**Kick-off: operator display board for the thermo chiller**

Our recirculating chillers hold semiconductor process equipment at temperature. Operators need to read temperatures and alarms, change the set point, and start or stop the chiller. We need a display board behind the front panel's flexible overlay. Volume is 2,000 a year. It is a middle-priced industrial product: sturdy first, but not extravagant.

**Functions**
- Four backlit lines of 16 characters
- Seven clicking keys, centres at least 12 mm apart, 1 to 2.5 N, stroke at most 0.4 mm
- One green and two amber lamps, and a sounder
- Contrast adjustable from the board's edge, without removing the board
- Places for later variants: three more lamps, isolated inputs, a surge absorber, and a five-way signal connector at 3.96 or 2.5 mm pitch

**Interfaces**
- Four M3 screws on 85 x 140 mm, the only fixings; room 110 x 165 mm, centred on them
- Board face to overlay: 15.5 to 18.5 mm; we cut the panel spacers to suit the key tips
- Lamps and display face below the key tips, by 2 mm at most
- At most 10 mm behind the board, plugs and cables apart
- Controller ribbon: 40-way IEC 60603-13 socket. Its lamp outputs give 5 V through 330 ohms, its sounder output 5 V at up to 50 mA; its key inputs read a contact to ground
- Supply: 5 V on a two-way, 3.96 mm crimp housing; at most 0.25 A in all

**Loads and surroundings**
- 10 N press anywhere on the overlay; a key may sink 1 mm at most beyond its stroke
- 30 N on a key, and 60 N when the ribbon is plugged in, without damage
- Still cabinet air, 5 to 45 °C; the overlay stops splashes
- Mass at most 150 g
- A short on the board must end safely
- Field exchange as a whole within five minutes

We solder and test electronics in-house and have a general machine shop. Outside suppliers cover circuit boards, catalogue components, turned and sheet-metal parts, mouldings, cables and plating.

The designer's answer:

**What the overlay and the four screws demand**

Everything the operator touches or sees must end at nearly one height: the key tips 15.5 to 18.5 mm above the board, the lamps and display at most 2 mm lower. All force ends at four screws, 140 mm apart along the long sides. The worst key press is therefore on a key near the middle of a long side. The worst push from behind is the ribbon plug: 40 contacts at 1.5 N make 60 N.

The controller does the thinking. The display needs 11 signals, the keys seven, the lamps three and the sounder one. That is 22 of the ribbon's 40 contacts, with 18 left for ground and spares. No processor is needed here.

**One board, with the display at the far end**

The display could sit on the panel with its own cable. That adds a 16-way cable, two connectors and separate fixings to a unit that must be exchanged in five minutes. I put everything on one board, with two plugs and four screws to undo.

A 16 x 4 character module measures 87 x 60 mm, so it fills most of the width. It takes the far end, and the keys and lamps share the near end. The closest keys are 14.4 mm apart.

The board is 100 x 150 mm. The screw holes lie 5 mm from three edges but 10 mm from the right one, because three keys stand in a column there. With 5 mm on that side too, the holes for their outer legs would come within 0.25 mm of the edge.

**Reaching the overlay with the keys**

Low switches under moulded plungers would work, but they need a guide frame and its mould for only 2,000 products a year. Catalogue 6 x 6 mm tactile switches come with long stems. I choose 17 mm, in the middle of the allowed range, with 1.6 N force and 0.25 mm stroke. Their legs pass through the board, which holds a tall stem against side knocks better than surface pads.

The 5 mm lamps stand on 8.5 mm nylon spacers, which puts their tips at 16.2 mm. A fully pressed key is still at 16.75 mm, so the overlay does not meet a lamp first.

**Lifting the display**

The module is 11.1 mm thick from the back of its board to its bezel face. Laid flat on the main board, it would end 5.9 mm below the key tips, and its bezel tabs need 1.6 mm underneath anyway. A 5 mm lift brings the bezel to 16.1 mm and the glass to 15.6 mm.

The 16-pin header cannot carry the module alone. A 10 N press at the near edge of the window acts 40 mm from the pin row. Sixteen 0.64 mm square pins have a section modulus of 0.70 mm³ together, so 400 N mm gives about 570 MPa, and brass pins would bend.

Four posts take the corners. Threaded spacers would let the display be replaced, but they need eight screws per board, and the board is exchanged whole. I use soldered brass posts: a 3 mm body, 5 mm high, with a 2.2 mm spigot at each end. In 2.5 mm plated holes, the play at both ends absorbs a 0.3 mm position error.

**How thick the board should be**

I treat half the board's width as a 50 x 1.6 mm strip of FR4 at 20 GPa, clamped at two screws. Ten newtons on the worst key, 57 mm from one screw and 83 mm from the other, bends it about 0.4 mm.

At 3.2 mm the board would be eight times as stiff. It would also add about 45 g, taking the product to 170 g, and swallow the ribbon header's 3 mm pin tails. I keep 1.6 mm, which leaves 1.4 mm of tail for solder.

**Connectors behind, pushing on the board**

Both connectors sit underneath and are soldered on top. The ribbon header's plastic rests on the board, so the laminate shares the plugging force with the 40 solder joints. It stands 9 mm high.

An upright power header would stand 10.9 mm: a 3.2 mm wafer plus 7.7 mm of pin. The angled one needs 8.5 mm, and its pins end just inside the near edge.

**Power and faults**

The display takes 80 mA, three lamps 27 mA and the buzzer 30 mA, or 0.14 A in all. Each lamp gets about 9 mA, from (5 − 2) V over 330 ohms.

A 1 A leaded fuse covers a shorted supply. It does not cover a shorted backlight, because the 10 ohm series resistor limits that to 0.5 A. The resistor then takes 2.5 W against a rating of 0.25 W, so it is a fusible, flameproof type and stands 1.1 mm clear of the board.

The place for a surge absorber lies beside the power header, but its supply track comes back about 30 mm from the far end of the fuse. Connected ahead of the fuse, an absorber that failed short on an unfused supply could burn. Behind it, the short has to pass the 1 A fuse. The price is that a strong surge may blow that fuse too.

The contrast trimmer is a side-adjust type facing the far edge. A top-adjust one would be covered by the overlay.

**Made and bought**

The main board is ordinary two-layer FR4: drilled, plated, etched, masked and routed. Six drill sizes cover all its holes. Signals and supply are to run on top, with a ground pour underneath; this copper isn't in the model yet.

The posts are turned from C360 brass, with both shoulders cut in one chucking so that all four stand equally high. They are tumbled, nickel plated and tinned. The nickel keeps zinc out of the tin, so they solder well.

Everything else is bought: switches, display, lamps, spacers, buzzer, headers, capacitor, fuse, resistor and trimmer.

**Soldering in the right order**

1. Tape over the underside of the holes for the three headers and the posts.
2. Fit the resistor, fuse, trimmer, buzzer and capacitor, then the switches, spacers and lamps. Wave solder and peel off the tape.
3. Insert the two rear connectors from below and solder them by hand on top. Their bodies would have been in the wave.
4. Stand the posts and display header loose in their holes, and lower the display onto them so that it lines them up.
5. Solder on the display, then under the main board, and last round the post shoulders, which vent the holes until then.
6. Test and set the contrast.

**Check against the brief**

- Display, keys, lamps, sounder: met. Key spacing is 14.4 mm, force 1.6 N and stroke 0.25 mm.
- Contrast from the edge: met; the screw slot faces outwards, 4.5 mm inside the edge.
- Room and fixings: met, at 100 x 150 mm and 9 mm behind, of 10 mm allowed. The right edge lies 52.5 mm from the middle of the screws, where 55 mm is free.
- Heights: met. Key tips are at 17 mm; lamps are 0.8 mm lower, the bezel 0.9 mm and the glass 1.4 mm.
- Plugs: met; both headers are the types named.
- Mass: met, about 125 g of 150 g.
- Current: met, 0.14 A of 0.25 A.
- Temperature: not shown yet. The board's 0.7 W over 0.03 m² of surface warms it only about 2 °C on average, but the display's 0.4 W over its own 0.01 m² makes about 4 °C. In 45 °C air that is 49 °C against a rating of 50 °C, so it must be measured. If it is too warm, the backlight needs a larger series resistor.
- Sinking under 10 N: about 0.4 mm with tight screws, to be tested. With loose screws the same strip bends about 1.6 mm, over the limit. To stay within 1 mm even then, the board must grow to 2 mm: about 0.8 mm of bend, for 11 g more. That is still open.
- 30 N on a key: to be tested. The strip bends about 1.1 mm with tight screws, so the post feet must be worked out for this load too.
- 60 N ribbon plugging: to be tested, and the weakest point. I estimate 1.3 mm of bow with tight screws, and 240 N mm at the worst post foot. That is 230 MPa in the 2.2 mm spigot, against a yield of about 300 MPa. On loose screws the foot begins to yield. The ribbon must go in with all four screws tight. A finger behind the header would be pushed onto its pin ends, so the fitting instructions must put the screws before the ribbon.
- Shorts: to be tested, also with the surge absorber's place bridged. The fuse blows only if the supply gives well over 1 A; we have to ask what it can deliver.
- Exchange in five minutes: to be tested. The fuse and display are soldered, so they are bench repairs.
- Later variants: met with two limits. The wave fills unused holes, so options must be fitted, or their holes taped, before soldering. With the surge absorber behind the fuse, a strong surge may blow that fuse, which is a bench repair.
- Cost: not costed.

design.py (build123d, millimetres) builds the pieces and their assembly, and ends with product, the parts list, where each made piece names the folder of its shop programs. Its other words: bodies: what moves as one, the first standing still; joins: how the copies of a body hold; joints: a tree, each at 0 in the pose drawn; holds_by: the pair that keeps a setting, or hand, or load; stops: copies that meet at the end of a range; order: each copy with the way it comes from, and how far; show: about six seconds of the product at work; stands: false if it is held, hung or bolted down; mounted: what a wall, door or bench holds; part_of: the larger machine; in_place: wound, tied or threaded where it sits; yearly: how many are made in a year; spec: the ratings, loads, sizes and flows of such a product.

FILE: design.py
"""Display board of a thermo chiller: 16 x 4 display, seven keys, three lamps and a buzzer."""
from build123d import *


UP = (Align.CENTER, Align.CENTER, Align.MIN)
DOWN = (Align.CENTER, Align.CENTER, Align.MAX)

# Main board; places count from its front left corner
BOARD_W, BOARD_L, BOARD_T = 100, 150, 1.6
MOUNT_AT, MOUNT_SPAN, MOUNT_HOLE = (47.5, 75), (85, 140), 3.5  # M3 screws into the chiller's panel
PITCH, PIN, PIN_HOLE = 2.54, 0.64, 1.1  # 0.1 inch headers with square pins
PIN_OUT = 6  # length of a header's pins beyond its plastic
PIN_GRIP = 0.06  # interference of a header's pins in its plastic
LEAD, LEAD_HOLE = 0.55, 0.9  # leads are 0.45 to 0.6 round, and 0.5 square on the LEDs
TAIL = 3  # leads end this far under the board's top

# Keys: 6 x 6 tactile switches
KEY_AT = [(91, 17.5), (59.5, 24.1), (59.5, 9.7), (18.5, 24.1), (18.5, 9.7), (91, 61.9), (91, 39.7)]
KEY_W, KEY_BASE_H, KEY_COVER_T, KEY_H, KEY_TRAVEL = 6, 3.2, 0.3, 17, 0.25
KEY_PEG_D, KEY_PEG_H, KEY_PEG_SPAN = 1.1, 0.7, 4.2
STEM_D, STEM_TIP_D, STEM_FOOT, STEM_PLAY = 3.5, 3, 2.2, 0.1
KEY_SPAN, KEY_HOLE, KEY_LEG_W, KEY_LEG_T, KEY_LEG_TOP, KEY_TAIL = (6.5, 4.5), 1, 0.7, 0.3, 1.4, 3.5

# Lamps: 5 mm LEDs on spacers, and a second column that stays empty
LAMP_X, SPARE_LAMP_X, LAMP_Y, LAMP_STEP = 32.6, 73.4, 68.3, 13
LAMP_AT = [(x, LAMP_Y - i * LAMP_STEP) for x in (LAMP_X, SPARE_LAMP_X) for i in range(3)]
LED_D, LED_DOME_D, LED_H, LED_FLANGE_D, LED_FLANGE_H = 4.9, 4.4, 7.7, 5.3, 1.1
SPACER_D, SPACER_H = 4.5, 8.5
SPACER_GUIDE, SPACER_RELIEF = 0.8, (2, 0.5)  # a guide for each lead, and a relief over the pads

# Display: character module with the outline, hole spacing and pin row of the 1604 type
LCD_AT, LCD_W, LCD_L, LCD_T, LCD_SPAN, LCD_HOLE = (50, 108), 87, 60, 1.6, (82, 55), 2.5
LCD_WAYS, LCD_ROW_X, LCD_PIN_HOLE, LCD_PAD, LCD_LAND = 16, -14.45, 1, (1.8, 3.2, 0.05), 4.6
TEST_PADS_AT, TEST_PADS, TEST_PAD_STEP, TEST_PAD = (16.5, 23.4), 7, 1.4, (0.9, 2)
BEZEL_W, BEZEL_L, BEZEL_H, BEZEL_T, BEZEL_R = 79, 42.5, 9.5, 0.5, 1
BEZEL_SIDE, BEZEL_END, BEZEL_GAP, BEZEL_LIP = 73.5, 36.5, 0.9, 2.6
WINDOW, BEAD, BEAD_SPAN, NOTCH, NOTCH_SPAN = (62, 25.2), (71, 1.4), 37.2, 2.2, 50
TAB_W, TAB_STEP, TAB_TWIST, TAB_END = 2.4, 32, 50, 1.6
GLASS_W, GLASS_L, GLASS_T = 76, 36, 2.8  # inside the bezel
EAR_W, EAR_L, EAR_H, EAR_PIN_SPAN = 5, 23, 1.5, 12.5  # the backlight's terminal ear
CHIP_D, CHIP_H, CHIP_SPAN = 14, 1, 35  # bare chips under epoxy
POST_D, POST_H = 3, 5
SPIGOT_D, SPIGOT_L, SPIGOT_CHAMFER = LCD_HOLE - 0.3, 2.6, 0.3  # both ends alike, soldered into the two boards
POST_LAND, POST_FILLET_H = 5, 0.8  # lands on both faces of the main board, and the solder round the shoulder

# Ribbon header under the board: IEC 60603-13, 2 x 20
RIBBON_AT, RIBBON_ROWS = (6.4, 38.7), 20
SHROUD_W, SHROUD_L, SHROUD_H, SHROUD_WALL, SHROUD_FLOOR, SHROUD_KEY = 8.6, 58.2, 9, 1.05, 2.4, 4.5

# Power header under the board: 3.96 mm wire-to-board, side entry, with a locking tongue
POWER_AT, POWER_PITCH, POWER_PIN, POWER_HOLE = (74.7, 15), 3.96, 1.14, 1.8
POWER_AXIS, POWER_REACH, POWER_TAIL = 4.6, 14.9, 3.6
WAFER_W, WAFER_T, WAFER_H, WAFER_FACE = 7.8, 3.2, 7, 7.2
TONGUE_W, TONGUE_T, TONGUE_REACH = 5.8, 1.5, 13.4

# Small parts
BUZZER_AT, BUZZER_D, BUZZER_H, BUZZER_PORT, BUZZER_PITCH = (55, LAMP_Y), 12.2, 7.5, 2.2, 7.6
BUZZER_RELIEF, BUZZER_DIMPLE = (6, 0.4), 2.2
CAP_AT, CAP_D, CAP_H, CAP_TOP_D, CAP_PITCH = (7, 72.5), 8.2, 12, 6.4, 3.5
FUSE_AT, FUSE_D, FUSE_L, FUSE_CAP_D, FUSE_CAP_L = (81, 37.2), 4.8, 21, 5.3, 5.7
FUSE_AXIS, FUSE_PITCH, FUSE_LEAD, FUSE_HOLE = 2.9, 24.4, 0.7, 1
FERRULE_D, FERRULE_OUT = 5, 0.8  # the fuse's own ferrule stands out of the leaded cap
RESISTOR_AT, RESISTOR_D, RESISTOR_L, RESISTOR_PITCH = (62.8, 143.6), 1.8, 3.6, 4 * PITCH
RESISTOR_AXIS = 2  # kinks in its leads, left undrawn, stand it clear of the laminate
TRIMMER_AT, TRIMMER_W, TRIMMER_L, TRIMMER_H = (77.4, 142.3), 7, 6.4, 7.5
ROTOR_D, ROTOR_L, ROTOR_AXIS = 4, 2, 4  # set from the far edge
ROTOR_TURN, ROTOR_SET = 270, 40  # stop to stop, and from the grounded stop to a contrast of 0.5 V

# Places that stay empty: varistor, and a signal connector in two pitches
VARISTOR_AT, COUPLER_AT, SIGNAL_AT, SMALL_SIGNAL_AT = (75.1, 20.2), (39.2, 25), (41.9, 14.8), (41.5, 10.5)

# Pads and the solder that stands on them
RING = 0.35  # width of a pad round its hole
WAVE_SOLDER_H, DOME_H, PIN_SOLDER_H, POWER_SOLDER_H, POST_SOLDER_H, POST_SOLDER_D = 0.5, 0.25, 1.1, 1.7, 1.5, 4


def row(count, pitch, x=0, y=0):
    return [(x + (i - (count - 1) / 2) * pitch, y) for i in range(count)]


def corners(width, length):
    return row(2, width, y=length / 2) + row(2, width, y=-length / 2)


MOUNTS = [(MOUNT_AT[0] + x, MOUNT_AT[1] + y) for x, y in corners(*MOUNT_SPAN)]
RIBBON_PINS = [(-x, -y) for y, _ in row(RIBBON_ROWS, PITCH) for x, _ in row(2, PITCH)]
LCD_PINS = row(LCD_WAYS, PITCH, LCD_ROW_X, LCD_SPAN[1] / 2)
LCD_SPARE_PINS = row(LCD_WAYS, PITCH, LCD_ROW_X, -LCD_SPAN[1] / 2)
TRIMMER_PINS = [(PITCH, -PITCH / 2), (0, PITCH / 2), (-PITCH, -PITCH / 2)]

# Each seat on the main board: its place, its holes in pin order, its drill
SEATS = {
    **{f"SW{i}": (at, corners(*KEY_SPAN), KEY_HOLE) for i, at in enumerate(KEY_AT, 1)},
    **{f"D{i}": (at, row(2, PITCH), LEAD_HOLE) for i, at in enumerate(LAMP_AT, 1)},
    "CN1": (RIBBON_AT, RIBBON_PINS, PIN_HOLE),
    "CN2": (LCD_AT, LCD_PINS, PIN_HOLE),
    "CN3": (POWER_AT, row(2, -POWER_PITCH), POWER_HOLE),
    "CN4": (SIGNAL_AT, row(5, POWER_PITCH), POWER_HOLE),
    "CN5": (SMALL_SIGNAL_AT, row(5, 2.5), LEAD_HOLE),
    "PC1": (COUPLER_AT, row(8, -PITCH, y=1.5 * PITCH) + row(8, PITCH, y=-1.5 * PITCH), LEAD_HOLE),
    "ZNR1": (VARISTOR_AT, row(2, -5), PIN_HOLE),
    "BZ1": (BUZZER_AT, row(2, BUZZER_PITCH), LEAD_HOLE),
    "C1": (CAP_AT, row(2, -CAP_PITCH), LEAD_HOLE),
    "F1": (FUSE_AT, [(0, -FUSE_PITCH / 2), (0, FUSE_PITCH / 2)], FUSE_HOLE),
    "R1": (RESISTOR_AT, row(2, RESISTOR_PITCH), LEAD_HOLE),
    "RV1": (TRIMMER_AT, TRIMMER_PINS, LEAD_HOLE),
    "H5": (LCD_AT, corners(*LCD_SPAN), LCD_HOLE),  # display posts
}
SPARE_SEATS = ["D4", "D5", "D6", "CN4", "CN5", "PC1", "ZNR1"]  # not fitted; the wave fills their holes
HAND_SEATS = ["CN1", "CN2", "CN3", "H5"]  # taped over for the wave, then fitted and soldered by hand


def holes(*seats):
    return [(SEATS[s][0][0] + x, SEATS[s][0][1] + y) for s in seats for x, y in SEATS[s][1]]


def make_main_board():
    with BuildPart() as board:
        with BuildSketch():
            Rectangle(BOARD_W, BOARD_L, align=Align.MIN)
            with Locations(*MOUNTS):
                Circle(MOUNT_HOLE / 2, mode=Mode.SUBTRACT)
            for seat, (_, _, drill) in SEATS.items():
                with Locations(*holes(seat)):
                    Circle(drill / 2, mode=Mode.SUBTRACT)
        extrude(amount=BOARD_T)
    return board.part


def make_display_post():
    with BuildPart() as post:
        Cylinder(POST_D / 2, POST_H, align=UP)
        with Locations((0, 0, POST_H / 2)):
            Cylinder(SPIGOT_D / 2, POST_H + 2 * SPIGOT_L)
        rims = post.edges().sort_by(Axis.Z)
        chamfer([rims[0], rims[-1]], SPIGOT_CHAMFER)
    return post.part


def make_lamp_spacer():
    with BuildPart() as spacer:
        Cylinder(SPACER_D / 2, SPACER_H, align=UP)
        Box(SPACER_D + 1, *SPACER_RELIEF, align=UP, mode=Mode.SUBTRACT)
        with Locations(*SEATS["D1"][1]):
            Hole(SPACER_GUIDE / 2)
    return spacer.part


def make_leads(seat):
    with BuildPart() as leads:
        with Locations(*SEATS[seat][1]):
            Cylinder(LEAD / 2, TAIL, align=DOWN)
    return leads.part


def make_led():
    with BuildPart() as led:
        Cylinder(LED_FLANGE_D / 2, LED_FLANGE_H, align=UP)
        Cone(LED_D / 2, LED_DOME_D / 2, LED_H, align=UP)
        fillet(led.edges().sort_by(Axis.Z)[-1], LED_DOME_D / 2 - 0.1)
        with Locations(*SEATS["D1"][1]):
            Cylinder(LEAD / 2, SPACER_H + TAIL, align=DOWN)
    return led.part


def make_key_base():
    with BuildPart() as base:
        with BuildSketch():
            RectangleRounded(KEY_W, KEY_W, 0.3)
        extrude(amount=KEY_BASE_H)
        Box(KEY_W - 2, KEY_W, 0.2, align=UP, mode=Mode.SUBTRACT)  # relief between the feet
        with Locations((0, 0, KEY_LEG_TOP + 0.5)), GridLocations(KEY_PEG_SPAN - 0.4, KEY_W, 2, 2):
            Cylinder(0.45, 0.3, rotation=(90, 0, 0), mode=Mode.SUBTRACT)  # dimples in the sides
        with Locations((0, 0, KEY_BASE_H)), GridLocations(KEY_PEG_SPAN, KEY_PEG_SPAN, 2, 2):
            Cylinder(KEY_PEG_D / 2, KEY_PEG_H, align=UP)  # staked pegs hold the cover
        with Locations((0, 0, STEM_FOOT - KEY_TRAVEL)):
            Cylinder(STEM_D / 2 + STEM_PLAY, KEY_BASE_H, align=UP, mode=Mode.SUBTRACT)
    return base.part


def make_key_cover():
    with BuildPart() as cover:
        with BuildSketch(Plane.XY.offset(KEY_BASE_H)):
            RectangleRounded(KEY_W, KEY_W, 0.3)
            Circle(STEM_D / 2 + STEM_PLAY, mode=Mode.SUBTRACT)
            with GridLocations(KEY_PEG_SPAN, KEY_PEG_SPAN, 2, 2):
                Circle(KEY_PEG_D / 2, mode=Mode.SUBTRACT)
        extrude(amount=KEY_COVER_T)
    return cover.part


def make_key_legs():
    outside = (KEY_SPAN[0] + KEY_LEG_T) / 2
    with BuildPart() as legs:
        with Locations((0, 0, KEY_LEG_TOP)):
            with GridLocations(*KEY_SPAN, 2, 2):
                Box(KEY_LEG_T, KEY_LEG_W, KEY_LEG_TOP + KEY_TAIL, align=DOWN)
            with GridLocations(outside + KEY_W / 2, KEY_SPAN[1], 2, 2):
                Box(outside - KEY_W / 2, KEY_LEG_W, KEY_LEG_T, align=DOWN)
    return legs.part


def make_key_stem():
    with BuildPart() as stem:
        with Locations((0, 0, STEM_FOOT)):
            Cone(STEM_D / 2, STEM_TIP_D / 2, KEY_H - STEM_FOOT, align=UP)
        fillet(stem.edges().sort_by(Axis.Z)[-1], 0.15)
    return stem.part


def make_display_board():
    with BuildPart() as board:
        with BuildSketch():
            Rectangle(LCD_W, LCD_L)
            with GridLocations(*LCD_SPAN, 2, 2):
                Circle(LCD_HOLE / 2, mode=Mode.SUBTRACT)
            with Locations(*LCD_PINS, *LCD_SPARE_PINS):
                Circle(LCD_PIN_HOLE / 2, mode=Mode.SUBTRACT)
            with GridLocations(TAB_STEP, BEZEL_L - BEZEL_T, 3, 2):
                SlotOverall(2 * TAB_W, 2 * BEZEL_T, mode=Mode.SUBTRACT)
        extrude(amount=-LCD_T)
    return board.part


def make_display_contacts():
    width, length, thickness = LCD_PAD
    with BuildPart() as contacts:
        with BuildSketch():
            with Locations((LCD_ROW_X, 0)), GridLocations(PITCH, LCD_L - length - 0.4, LCD_WAYS, 2):
                RectangleRounded(width, length, 0.4)
            with Locations(*LCD_PINS, *LCD_SPARE_PINS):
                Circle(LCD_PIN_HOLE / 2, mode=Mode.SUBTRACT)
            with GridLocations(*LCD_SPAN, 2, 2):
                Circle(LCD_LAND / 2)
                Circle(LCD_HOLE / 2, mode=Mode.SUBTRACT)  # all holes are plated through; only the upper lands are drawn
            with Locations(*row(TEST_PADS, TEST_PAD_STEP, *TEST_PADS_AT)):
                Rectangle(*TEST_PAD)
        extrude(amount=thickness)
    return contacts.part


def make_display_bezel():
    wall = BEZEL_H - BEZEL_GAP
    with BuildPart() as bezel:
        for plane, across, along in ((Plane.YZ, BEZEL_L, BEZEL_SIDE), (Plane.XZ, BEZEL_W, BEZEL_END)):
            with BuildSketch(plane) as channel:
                with Locations((0, BEZEL_GAP)):
                    Rectangle(across, wall, align=UP[1:])
                    fillet(channel.vertices().group_by(Axis.Y)[-1], BEZEL_R)
                    Rectangle(across - 2 * BEZEL_T, wall - BEZEL_T, align=UP[1:], mode=Mode.SUBTRACT)
            extrude(amount=along / 2, both=True)
        with Locations((BEZEL_W / 2, 0, 0)):
            Box(2 * BEZEL_R, BEZEL_END, BEZEL_H - BEZEL_LIP, align=UP, mode=Mode.SUBTRACT)  # open over the backlight's ear
        with BuildSketch(Plane.XY.offset(BEZEL_H)):
            RectangleRounded(*WINDOW, 0.6)
        extrude(amount=-BEZEL_T, mode=Mode.SUBTRACT)
        with BuildSketch(Plane.XZ.offset(BEZEL_L / 2), Plane.XZ.offset(-BEZEL_L / 2)), Locations(*row(2, NOTCH_SPAN, y=BEZEL_H)):
            SlotOverall(2 * NOTCH, NOTCH, rotation=90)
        extrude(amount=NOTCH / 2, both=True, mode=Mode.SUBTRACT)
        with BuildSketch(Plane.XY.offset(BEZEL_H)), GridLocations(0, BEAD_SPAN, 1, 2):
            SlotOverall(*BEAD)
        extrude(amount=-0.3, taper=45, mode=Mode.SUBTRACT)
        with Locations((0, 0, -LCD_T)), GridLocations(TAB_STEP, BEZEL_L - BEZEL_T, 3, 2):
            Box(TAB_W, BEZEL_T, LCD_T + BEZEL_GAP, align=UP)
            Box(TAB_W, BEZEL_T, TAB_END, rotation=(0, 0, TAB_TWIST), align=DOWN)  # twisted behind the board
    return bezel.part


def make_display_glass():
    with BuildPart() as glass:
        with Locations((0, 0, BEZEL_H - BEZEL_T)):
            Box(GLASS_W, GLASS_L, GLASS_T, align=DOWN)
    return glass.part


def make_display_backlight():
    with BuildPart() as light:
        Box(GLASS_W, GLASS_L, BEZEL_H - BEZEL_T - GLASS_T, align=UP)
        with Locations(((GLASS_W + EAR_W) / 2, 0)):
            Box(EAR_W, EAR_L, EAR_H, align=UP)
        with Locations((GLASS_W / 2 + EAR_W - 1.4, 0)):
            with GridLocations(0, EAR_PIN_SPAN, 1, 2):
                Cylinder(0.9, EAR_H + 0.6, align=UP)
            with GridLocations(0, EAR_PIN_SPAN / 2, 1, 2):
                Box(2, 3.2, EAR_H, align=UP, mode=Mode.SUBTRACT)
    return light.part


def make_display_chips():
    with BuildPart() as chips:
        with Locations((0, 0, -LCD_T)), GridLocations(CHIP_SPAN, 0, 2, 1):
            Cylinder(CHIP_D / 2, CHIP_H, align=DOWN)
        fillet(chips.edges().group_by(Axis.Z)[0], 0.8)
    return chips.part


def make_header_pins(places, top):
    with BuildPart() as pins:
        with BuildSketch(Plane.XY.offset(-TAIL)), Locations(*places):
            Rectangle(PIN, PIN)
        extrude(amount=TAIL + top)
    return pins.part


def make_pin_strip_bar():
    with BuildPart() as bar:
        with BuildSketch(), Locations(*LCD_PINS):
            RectangleRounded(PITCH, PITCH, 0.4)
            Rectangle(PIN - PIN_GRIP, PIN - PIN_GRIP, mode=Mode.SUBTRACT)
        extrude(amount=PITCH)
    return bar.part


def make_ribbon_header_shroud():
    with BuildPart() as shroud:
        with BuildSketch():
            Rectangle(SHROUD_W, SHROUD_L)
            with Locations(*RIBBON_PINS):
                Rectangle(PIN - PIN_GRIP, PIN - PIN_GRIP, mode=Mode.SUBTRACT)
        extrude(amount=SHROUD_H)
        with BuildSketch(Plane.XY.offset(SHROUD_FLOOR)):
            Rectangle(SHROUD_W - 2 * SHROUD_WALL, SHROUD_L - 2 * SHROUD_WALL)
            with Locations((-SHROUD_W / 2, 0)):
                Rectangle(SHROUD_W, SHROUD_KEY)  # slot for the plug's key
        extrude(amount=SHROUD_H, mode=Mode.SUBTRACT)
    return shroud.part


def make_power_header_pins():
    with BuildPart() as pins:
        for x, _ in row(2, POWER_PITCH):
            with BuildLine():
                FilletPolyline((x, 0, -POWER_TAIL), (x, 0, POWER_AXIS), (x, -POWER_REACH, POWER_AXIS), radius=POWER_PIN)
            with BuildSketch(Plane.XY.offset(-POWER_TAIL)), Locations((x, 0)):
                Rectangle(POWER_PIN, POWER_PIN)
            sweep()
        chamfer(pins.edges().group_by(Axis.Y)[0], 0.2)
    return pins.part


def make_power_header_body():
    back, top = WAFER_T - WAFER_FACE, WAFER_H + TONGUE_T
    with BuildPart() as body:
        with BuildSketch(Plane.XZ.offset(-back)):
            Rectangle(WAFER_W, WAFER_H, align=UP[1:])
            with Locations(*row(2, POWER_PITCH, y=POWER_AXIS)):
                Rectangle(POWER_PIN - PIN_GRIP, POWER_PIN - PIN_GRIP, mode=Mode.SUBTRACT)
        extrude(amount=WAFER_T)
        with Locations((0, (back - TONGUE_REACH) / 2, WAFER_H)):
            Box(TONGUE_W, TONGUE_REACH + back, TONGUE_T, align=UP)
        chamfer(body.edges().group_by(Axis.Y)[0].filter_by(Axis.X), 0.4)
        with Locations((0, -WAFER_FACE, top)):
            Box(TONGUE_W, 2 * WAFER_T, 0.6, align=DOWN, mode=Mode.SUBTRACT)  # the plug's latch drops in here
    return body.part


def make_buzzer():
    with BuildPart() as case:
        Cylinder(BUZZER_D / 2, BUZZER_H, align=UP)
        fillet(case.edges().sort_by(Axis.Z)[-1], 0.4)
        with Locations((0, 0, BUZZER_H)):
            Hole(BUZZER_PORT / 2, 3)
        with Locations((-BUZZER_PITCH / 2, 0, BUZZER_H)):
            Hole(BUZZER_DIMPLE / 2, 0.1)  # over the plus pin
        Box(BUZZER_RELIEF[0], BUZZER_D + 1, BUZZER_RELIEF[1], align=UP, mode=Mode.SUBTRACT)  # relief between the feet
    return case.part


def make_capacitor_sleeve():
    with BuildPart() as sleeve:
        Cylinder(CAP_D / 2, CAP_H, align=UP)
        fillet(sleeve.edges().filter_by(GeomType.CIRCLE), 0.5)
        with Locations((0, 0, 2)):
            Torus(CAP_D / 2 + 0.4, 0.8, mode=Mode.SUBTRACT)  # crimp round the bung
        with Locations((0, 0, CAP_H)):
            Hole(CAP_TOP_D / 2, 1)
    return sleeve.part


def make_capacitor_can():
    with BuildPart() as can:
        with Locations((0, 0, CAP_H - 0.1)):
            Cylinder(CAP_TOP_D / 2, 0.9, align=DOWN)
            with PolarLocations(0, 2, angular_range=180):
                Box(CAP_TOP_D - 1, 0.3, 0.3, mode=Mode.SUBTRACT)  # vent score
    return can.part


def make_fuse_tube():
    with BuildPart() as tube:
        with Locations((0, 0, FUSE_AXIS)):
            Cylinder(FUSE_D / 2, FUSE_L - 2 * FUSE_CAP_L, rotation=(90, 0, 0))
    return tube.part


def bent_lead(start, pitch, height, d):
    with BuildPart() as lead:
        with BuildLine(Plane.XZ):
            FilletPolyline((pitch / 2, -TAIL), (pitch / 2, height), (start, height), radius=1.5 * d)
        with BuildSketch(Plane.XY.offset(-TAIL)), Locations((pitch / 2, 0)):
            Circle(d / 2)
        sweep()
    return lead.part


def make_fuse_cap():
    with BuildPart() as cap:
        with Locations(((FUSE_L - FUSE_CAP_L) / 2, 0, FUSE_AXIS)):
            Cylinder(FERRULE_D / 2, FUSE_CAP_L, rotation=(0, 90, 0))
            with Locations((FERRULE_OUT / 2, 0)):
                Cylinder(FUSE_CAP_D / 2, FUSE_CAP_L - FERRULE_OUT, rotation=(0, 90, 0))
        fillet(cap.edges().sort_by(Axis.X)[-1], 0.5)
        add(bent_lead(FUSE_L / 2, FUSE_PITCH, FUSE_AXIS, FUSE_LEAD))
    return cap.part


def make_resistor():
    with BuildPart() as body:
        with Locations((0, 0, RESISTOR_AXIS)):
            Cylinder(RESISTOR_D / 2, RESISTOR_L, rotation=(0, 90, 0))
        fillet(body.edges().filter_by(GeomType.CIRCLE), 0.5)
    return body.part


def make_resistor_lead():
    return bent_lead(RESISTOR_L / 2, RESISTOR_PITCH, RESISTOR_AXIS, LEAD)


def make_trimmer_case():
    with BuildPart() as case:
        Box(TRIMMER_W, TRIMMER_L, TRIMMER_H, align=UP)
        fillet(case.edges().filter_by(Axis.Y), 0.4)
        with Locations((0, 1.1 - TRIMMER_L / 2, TRIMMER_H)), GridLocations(PITCH, 0, 3, 1):
            Hole(0.55, 1)
        with BuildSketch(Plane.XZ.offset(-TRIMMER_L / 2)), Locations((0, ROTOR_AXIS)):
            Circle(ROTOR_D / 2 + 0.05)
        extrude(amount=ROTOR_L, mode=Mode.SUBTRACT)
    return case.part


def make_trimmer_rotor():
    with BuildPart() as rotor:
        with BuildSketch(Plane.XZ.offset(-TRIMMER_L / 2)), Locations((0, ROTOR_AXIS)):
            Circle(ROTOR_D / 2)
        extrude(amount=ROTOR_L)
        with Locations((0, TRIMMER_L / 2, ROTOR_AXIS)):
            Box(ROTOR_D - 1, ROTOR_L, 0.6, mode=Mode.SUBTRACT)  # screwdriver slot
    return rotor.part


def make_solder(places, hole, height, pin_w, pin_l):
    """The cones of solder that stand on the pads, round pins of the given section."""
    with BuildPart() as solder:
        with Locations(*places):
            Cone(hole / 2 + RING, 0.55 * Vector(pin_w, pin_l).length, height, align=UP)
            Box(pin_w, pin_l, height, align=UP, mode=Mode.SUBTRACT)
    return solder.part


def make_key_solder():
    with BuildPart() as solder:
        add(make_solder(corners(*KEY_SPAN), KEY_HOLE, WAVE_SOLDER_H, KEY_LEG_T, KEY_LEG_W))
        Box(KEY_W, KEY_W + 1, KEY_BASE_H, align=UP, mode=Mode.SUBTRACT)
    return solder.part


def make_lead_solder(hole, lead):
    with BuildPart() as solder:
        Cone(hole / 2 + RING, 0.6 * lead, WAVE_SOLDER_H, align=UP)
        Hole(lead / 2)
    return solder.part


def solder_plug(hole):
    with BuildPart() as plug:
        with BuildSketch(Plane.XZ):
            with BuildLine():
                dome = TangentArc((0, DOME_H), (hole / 2 + RING, 0), tangent=(1, 0))
                Polyline(dome @ 1, (hole / 2, 0), (hole / 2, -BOARD_T), (0, -BOARD_T), dome @ 0)
            make_face()
        revolve(axis=Axis.Z)
    return plug.part


def make_spare_seat_solder():
    with BuildPart() as solder:
        for seat in SPARE_SEATS:
            with Locations(*holes(seat)):
                add(solder_plug(SEATS[seat][2]))
    return solder.part


def make_post_solder():
    with BuildPart() as solder:
        with Locations((0, 0, POST_H + LCD_T + LCD_PAD[2])):
            Cone(POST_SOLDER_D / 2, 0.6, POST_SOLDER_H, align=UP)
            Cylinder(LCD_HOLE / 2, LCD_T + LCD_PAD[2], align=DOWN)
        fillet(solder.edges().sort_by(Axis.Z)[-1], 1)
        add(make_display_post(), mode=Mode.SUBTRACT)
    return solder.part


def make_post_foot_solder():
    with BuildPart() as solder:
        Cone(POST_LAND / 2, POST_D / 2, POST_FILLET_H, align=UP)
        Cylinder(LCD_HOLE / 2, BOARD_T, align=DOWN)
        with Locations((0, 0, -BOARD_T)):
            Cone(SPIGOT_D / 2, POST_LAND / 2, POST_SOLDER_H, align=DOWN)
        fillet(solder.edges().sort_by(Axis.Z)[0], 1)
        add(make_display_post(), mode=Mode.SUBTRACT)
    return solder.part


UNDERSIDE = SHROUD_H
TOP = UNDERSIDE + BOARD_T


def above(at, lift=0):
    return Location((*at, TOP + lift))


def below(at):
    return Location((*at, UNDERSIDE), (0, 180, 0))


if __name__ == "__main__":
    display = above(LCD_AT, POST_H + LCD_T)
    strip_solder = make_solder(LCD_PINS, PIN_HOLE, PIN_SOLDER_H, PIN, PIN)
    assembly = Compound(children=[
        Location((0, 0, UNDERSIDE)) * make_main_board(),  # Main board-1
        *[above(at) * make_display_post() for at in holes("H5")],  # Display post
        *[above(at) * make_lamp_spacer() for at in LAMP_AT[:3]],  # Lamp spacer
        *[above(at, SPACER_H) * make_led() for at in LAMP_AT[:3:2]],  # Amber LED
        above(LAMP_AT[1], SPACER_H) * make_led(),  # Green LED-1
        *[above(at) * make_key_base() for at in KEY_AT],  # Key base
        *[above(at) * make_key_cover() for at in KEY_AT],  # Key cover
        *[above(at) * make_key_legs() for at in KEY_AT],  # Key legs
        *[above(at) * make_key_stem() for at in KEY_AT],  # Key stem
        display * make_display_board(),  # Display board-1
        display * make_display_contacts(),  # Display contacts-1
        display * make_display_bezel(),  # Display bezel-1
        display * make_display_glass(),  # Display glass-1
        display * make_display_backlight(),  # Display backlight-1
        display * make_display_chips(),  # Display chips-1
        above(LCD_AT) * make_pin_strip_bar(),  # Pin strip bar-1
        above(LCD_AT) * make_header_pins(LCD_PINS, PITCH + PIN_OUT),  # Pin strip pins-1
        below(RIBBON_AT) * make_ribbon_header_shroud(),  # Ribbon header shroud-1
        below(RIBBON_AT) * make_header_pins(RIBBON_PINS, SHROUD_FLOOR + PIN_OUT),  # Ribbon header pins-1
        below(POWER_AT) * make_power_header_body(),  # Power header body-1
        below(POWER_AT) * make_power_header_pins(),  # Power header pins-1
        above(BUZZER_AT) * make_buzzer(),  # Buzzer-1
        above(BUZZER_AT) * make_leads("BZ1"),  # Buzzer leads-1
        above(CAP_AT) * make_capacitor_sleeve(),  # Capacitor sleeve-1
        above(CAP_AT) * make_capacitor_can(),  # Capacitor can-1
        above(CAP_AT) * make_leads("C1"),  # Capacitor leads-1
        above(FUSE_AT) * make_fuse_tube(),  # Fuse tube-1
        *[above(FUSE_AT) * Rot(Z=turn) * make_fuse_cap() for turn in (-90, 90)],  # Fuse cap
        above(RESISTOR_AT) * make_resistor(),  # Resistor-1
        *[above(RESISTOR_AT) * Rot(Z=turn) * make_resistor_lead() for turn in (180, 0)],  # Resistor lead
        above(TRIMMER_AT) * make_trimmer_case(),  # Trimmer case-1
        above(TRIMMER_AT) * make_trimmer_rotor(),  # Trimmer rotor-1
        above(TRIMMER_AT) * make_leads("RV1"),  # Trimmer leads-1
        *[above(at) * make_key_solder() for at in KEY_AT],  # Key solder
        *[above(at) * make_lead_solder(FUSE_HOLE, FUSE_LEAD) for at in holes("F1")],  # Fuse solder
        *[above(at) * make_lead_solder(LEAD_HOLE, LEAD) for at in holes("R1")],  # Resistor solder
        above((0, 0)) * make_spare_seat_solder(),  # Spare seat solder-1
        above(RIBBON_AT) * make_solder(RIBBON_PINS, PIN_HOLE, PIN_SOLDER_H, PIN, PIN),  # Ribbon header solder-1
        above(POWER_AT) * make_solder(row(2, POWER_PITCH), POWER_HOLE, POWER_SOLDER_H, POWER_PIN, POWER_PIN),  # Power header solder-1
        display * Pos(Z=LCD_PAD[2]) * strip_solder,  # Pin strip solder-1
        *[above(at) * make_post_solder() for at in holes("H5")],  # Post solder
        *[above(at) * make_post_foot_solder() for at in holes("H5")],  # Post foot solder
        Location((*LCD_AT, UNDERSIDE), (180, 0, 0)) * Pos(Y=-LCD_SPAN[1]) * strip_solder,  # Pin strip solder-2
    ])


def unit(name, parts):
    return {part: {"bought": name, "material": material, "finish": finish, "grams": grams} for part, (material, finish, grams) in parts.items()}


def copies(*pieces, count=1):
    return [f"{piece}-{i + 1}" for piece in pieces for i in range(count)]


def insert(names, way=1):
    return {"put": names, "from": [0, 0, way], "travel": 25}


TIN, BLACK = "tin", "black plastic"
KEYS = range(1, len(KEY_AT) + 1)
KEY = unit("tactile switch 6 x 6 x 17, through-hole, 1.6 N, 12 V 50 mA", {
    "Key base": ("PA6", BLACK, 0.15), "Key cover": ("stainless steel 304", "#55565a", 0.05),
    "Key legs": ("brass", TIN, 0.04), "Key stem": ("acetal (POM)", BLACK, 0.17)})
# The module's two rubber contact strips stay undrawn
DISPLAY = unit("character LCD module 1604, 16 x 4, 87 x 60, plated holes 2.5 with lands 4.6, bezel 79 x 42.5, backlit, 5 V 0.4 W", {
    "Display board": ("glass-filled epoxy board", "#3f9c4c plastic", 15.5), "Display contacts": ("copper", "gold", 0.07),
    "Display bezel": ("mild steel", "chrome", 12), "Display glass": ("glass", "#6b8552, lit", 19),
    "Display backlight": ("acrylic", "white plastic", 15), "Display chips": ("epoxy", BLACK, 0.5)})
STRIP = unit("pin header 1x16, 2.54 mm pitch, straight", {"Pin strip bar": ("PBT-GF30", BLACK, 0.3), "Pin strip pins": ("brass", TIN, 0.6)})
RIBBON = unit("box header 2x20, 2.54 mm pitch, IEC 60603-13, 3 A", {
    "Ribbon header shroud": ("PBT-GF30", BLACK, 3.3), "Ribbon header pins": ("brass", TIN, 1.6)})  # gilded where they mate
POWER = unit("wire-to-board header 1x2, 3.96 mm pitch, angled, 10 A", {
    "Power header body": ("PA6", "#e9ecd6 plastic", 0.3), "Power header pins": ("brass", TIN, 0.5)})
# The lamps' 330 ohm resistors and the keys' pull-ups are in the chiller's controller
# Each LED is one piece with its metal leads, and those are what is soldered
AMBER = unit("LED lamp 5 mm, amber, 2 V 20 mA", {"Amber LED": ("epoxy", "#f06a08, lit", 0.25)})
GREEN = unit("LED lamp 5 mm, green, 2.1 V 20 mA", {"Green LED": ("epoxy", "#6fdc62, lit", 0.25)})
SPACER = unit("LED spacer for 5 mm lamps, 4.5 x 8.5, two lead guides, nylon 66", {"Lamp spacer": ("PA66", "#303234 plastic", 0.14)})
BUZZER = unit("buzzer 12 x 7.5, self-driven, 5 V 30 mA", {"Buzzer": ("PBT-GF30", "#cfcba6 plastic", 1.2), "Buzzer leads": ("brass", TIN, 0.012)})
CAPACITOR = unit("electrolytic capacitor 220 uF 25 V, 8 x 11.5, radial", {
    "Capacitor sleeve": ("PVC", BLACK, 0.8), "Capacitor can": ("aluminium", "aluminium", 0.1), "Capacitor leads": ("copper", TIN, 0.012)})
FUSE = unit("ceramic fuse 5 x 20 with leads, 1 A", {"Fuse tube": ("ceramic", "white", 0.5), "Fuse cap": ("brass", "nickel", 0.4)})
RESISTOR = unit("fusible flameproof film resistor 10 ohm 0.25 W, axial", {"Resistor": ("ceramic", "#cfae84 paint", 0.05), "Resistor lead": ("copper", TIN, 0.014)})
TRIMMER = unit("cermet trimmer potentiometer 10 k, 7 mm, side adjust", {
    "Trimmer case": ("PBT-GF30", "#2338b8 plastic", 0.5), "Trimmer rotor": ("PA6", "white plastic", 0.03), "Trimmer leads": ("copper", TIN, 0.02)})
# Every lead is soldered in its plated hole; of the wave's joints only the upper side is drawn
WAVE_SOLDER = unit("solder bar SAC305", {
    "Key solder": ("tin", TIN, 0.01), "Fuse solder": ("tin", TIN, 0.003),
    "Resistor solder": ("tin", TIN, 0.003), "Spare seat solder": ("tin", TIN, 0.45)})
HAND_SOLDER = unit("solder wire SAC305, no-clean", {
    "Ribbon header solder": ("tin", TIN, 0.4), "Power header solder": ("tin", TIN, 0.06),
    "Pin strip solder": ("tin", TIN, 0.15), "Post solder": ("tin", TIN, 0.05), "Post foot solder": ("tin", TIN, 0.14)})
POSTS, POST_HEADS, POST_FEET = (copies(piece, count=4) for piece in ("Display post", "Post solder", "Post foot solder"))
WAVE = [*copies("Key solder", count=len(KEYS)), *copies("Fuse solder", "Resistor solder", count=2), "Spare seat solder-1"]
SOLDERED = [*POSTS, *POST_FEET, *WAVE, "Pin strip solder-2", *copies("Key legs", count=len(KEYS)),
            *copies("Amber LED", "Fuse cap", "Resistor lead", count=2),
            *copies("Green LED", "Buzzer leads", "Capacitor leads", "Trimmer leads", "Pin strip pins",
                    "Ribbon header pins", "Ribbon header solder", "Power header pins", "Power header solder")]

product = {
    "name": "Thermo chiller display board",
    "yearly": 2000,
    "part_of": "thermo chiller",
    "stands": False,
    "mounted": ["Main board-1"],  # held only at its four corner holes, by the chiller's screws
    "pieces": {
        "Main board": {"folder": "main_board", "material": "FR4", "finish": "#1f9a5c"},
        "Display post": {"folder": "display_post", "material": "brass C360", "finish": TIN},
        **KEY, **DISPLAY, **STRIP, **RIBBON, **POWER, **AMBER, **GREEN, **SPACER, **BUZZER, **CAPACITOR, **FUSE, **RESISTOR, **TRIMMER, **WAVE_SOLDER, **HAND_SOLDER},
    "bodies": {"board": ["Main board-1"], "rotor": ["Trimmer rotor-1"], **{f"stem {i}": [f"Key stem-{i}"] for i in KEYS}},
    "joins": [
        *[[name, "Main board-1", "solder"] for name in SOLDERED],
        *[[name, "Display contacts-1", "solder"] for name in [*POSTS, *POST_HEADS, "Pin strip solder-1"]],
        ["Pin strip pins-1", "Display board-1", "solder"],  # in its plated holes
        # The headers come with their pins pressed in
        ["Pin strip pins-1", "Pin strip bar-1", "press"],
        ["Ribbon header pins-1", "Ribbon header shroud-1", "press"],
        ["Power header pins-1", "Power header body-1", "press"]],
    "joints": [
        *[{"name": f"key {i}", "type": "slide", "on": "board", "moves": f"stem {i}", "at": [*at, TOP + KEY_BASE_H],
           "axis": [0, 0, -1], "range": [0, KEY_TRAVEL]} for i, at in zip(KEYS, KEY_AT)],
        {"name": "contrast", "type": "hinge", "on": "board", "moves": "rotor", "at": [*TRIMMER_AT, TOP + ROTOR_AXIS],
         "axis": [0, -1, 0], "range": [-ROTOR_SET, ROTOR_TURN - ROTOR_SET],
         "holds_by": ["Trimmer case-1", "Trimmer rotor-1"]}],  # the wiper's friction
    "stops": [{"joint": f"key {i}", "at": KEY_TRAVEL, "between": [f"Key stem-{i}", f"Key base-{i}"]} for i in KEYS],
    "order": [
        {"put": ["Main board-1"]},
        insert([*copies(*RESISTOR), "Resistor lead-2"]),
        insert([*copies(*FUSE), "Fuse cap-2"]),
        *[insert(copies(*parts)) for parts in (TRIMMER, BUZZER, CAPACITOR)],
        *[insert([f"{part}-{i}" for part in KEY]) for i in KEYS],
        insert(copies("Lamp spacer", count=3)),
        insert([*copies("Amber LED", count=2), "Green LED-1"]),
        # Wave soldering; polyimide tape underneath keeps the holes of headers and posts open, and is peeled off afterwards
        {"put": WAVE, "in_place": "poured", "taped": HAND_SEATS},
        *[insert(copies(*parts), -1) for parts in (RIBBON, POWER)],
        {"put": copies("Ribbon header solder", "Power header solder"), "in_place": "poured"},  # soldered by hand
        # Posts and strip stay free in their holes until the display has lined them up
        insert(POSTS),
        insert(copies(*STRIP)),
        insert(copies(*DISPLAY)),
        # By hand: on the display, then under the main board, and last round the shoulders, which vent the holes until then
        {"put": [*POST_HEADS, "Pin strip solder-1"], "in_place": "poured"},
        {"put": [*POST_FEET, "Pin strip solder-2"], "in_place": "poured"}],
    "show": [
        {"move": {"key 1": KEY_TRAVEL}, "seconds": 0.4}, {"move": {"key 1": 0}, "seconds": 0.3},
        {"light": True, "seconds": 1},
        *[{"move": {f"key {i}": to}, "seconds": 0.25} for i in KEYS[1:] for to in (KEY_TRAVEL, 0)],
        {"move": {"contrast": ROTOR_TURN / 2}, "seconds": 0.7}, {"move": {"contrast": 0}, "seconds": 0.6}],
    "spec": {
        "size": [BOARD_W, BOARD_L, TOP + KEY_H], "grams": 125, "volts": 5, "watts": 0.7, "range_c": [0, 50],
        "loads": [{"on": "Key stem-6", "newtons": 30, "way": [0, 0, -1]},  # a hard press on the key farthest from a screw
                  {"on": "Ribbon header shroud-1", "newtons": 60, "way": [0, 0, 1]}],  # plugging in, 1.5 N a contact
        "mates": [["Main board-1", f"holes {MOUNT_SPAN[0]} x {MOUNT_SPAN[1]}"],
                  ["Ribbon header shroud-1", "IEC 60603-13 40-way socket"],
                  ["Power header body-1", "3.96 mm 2-way crimp housing"]]},
}
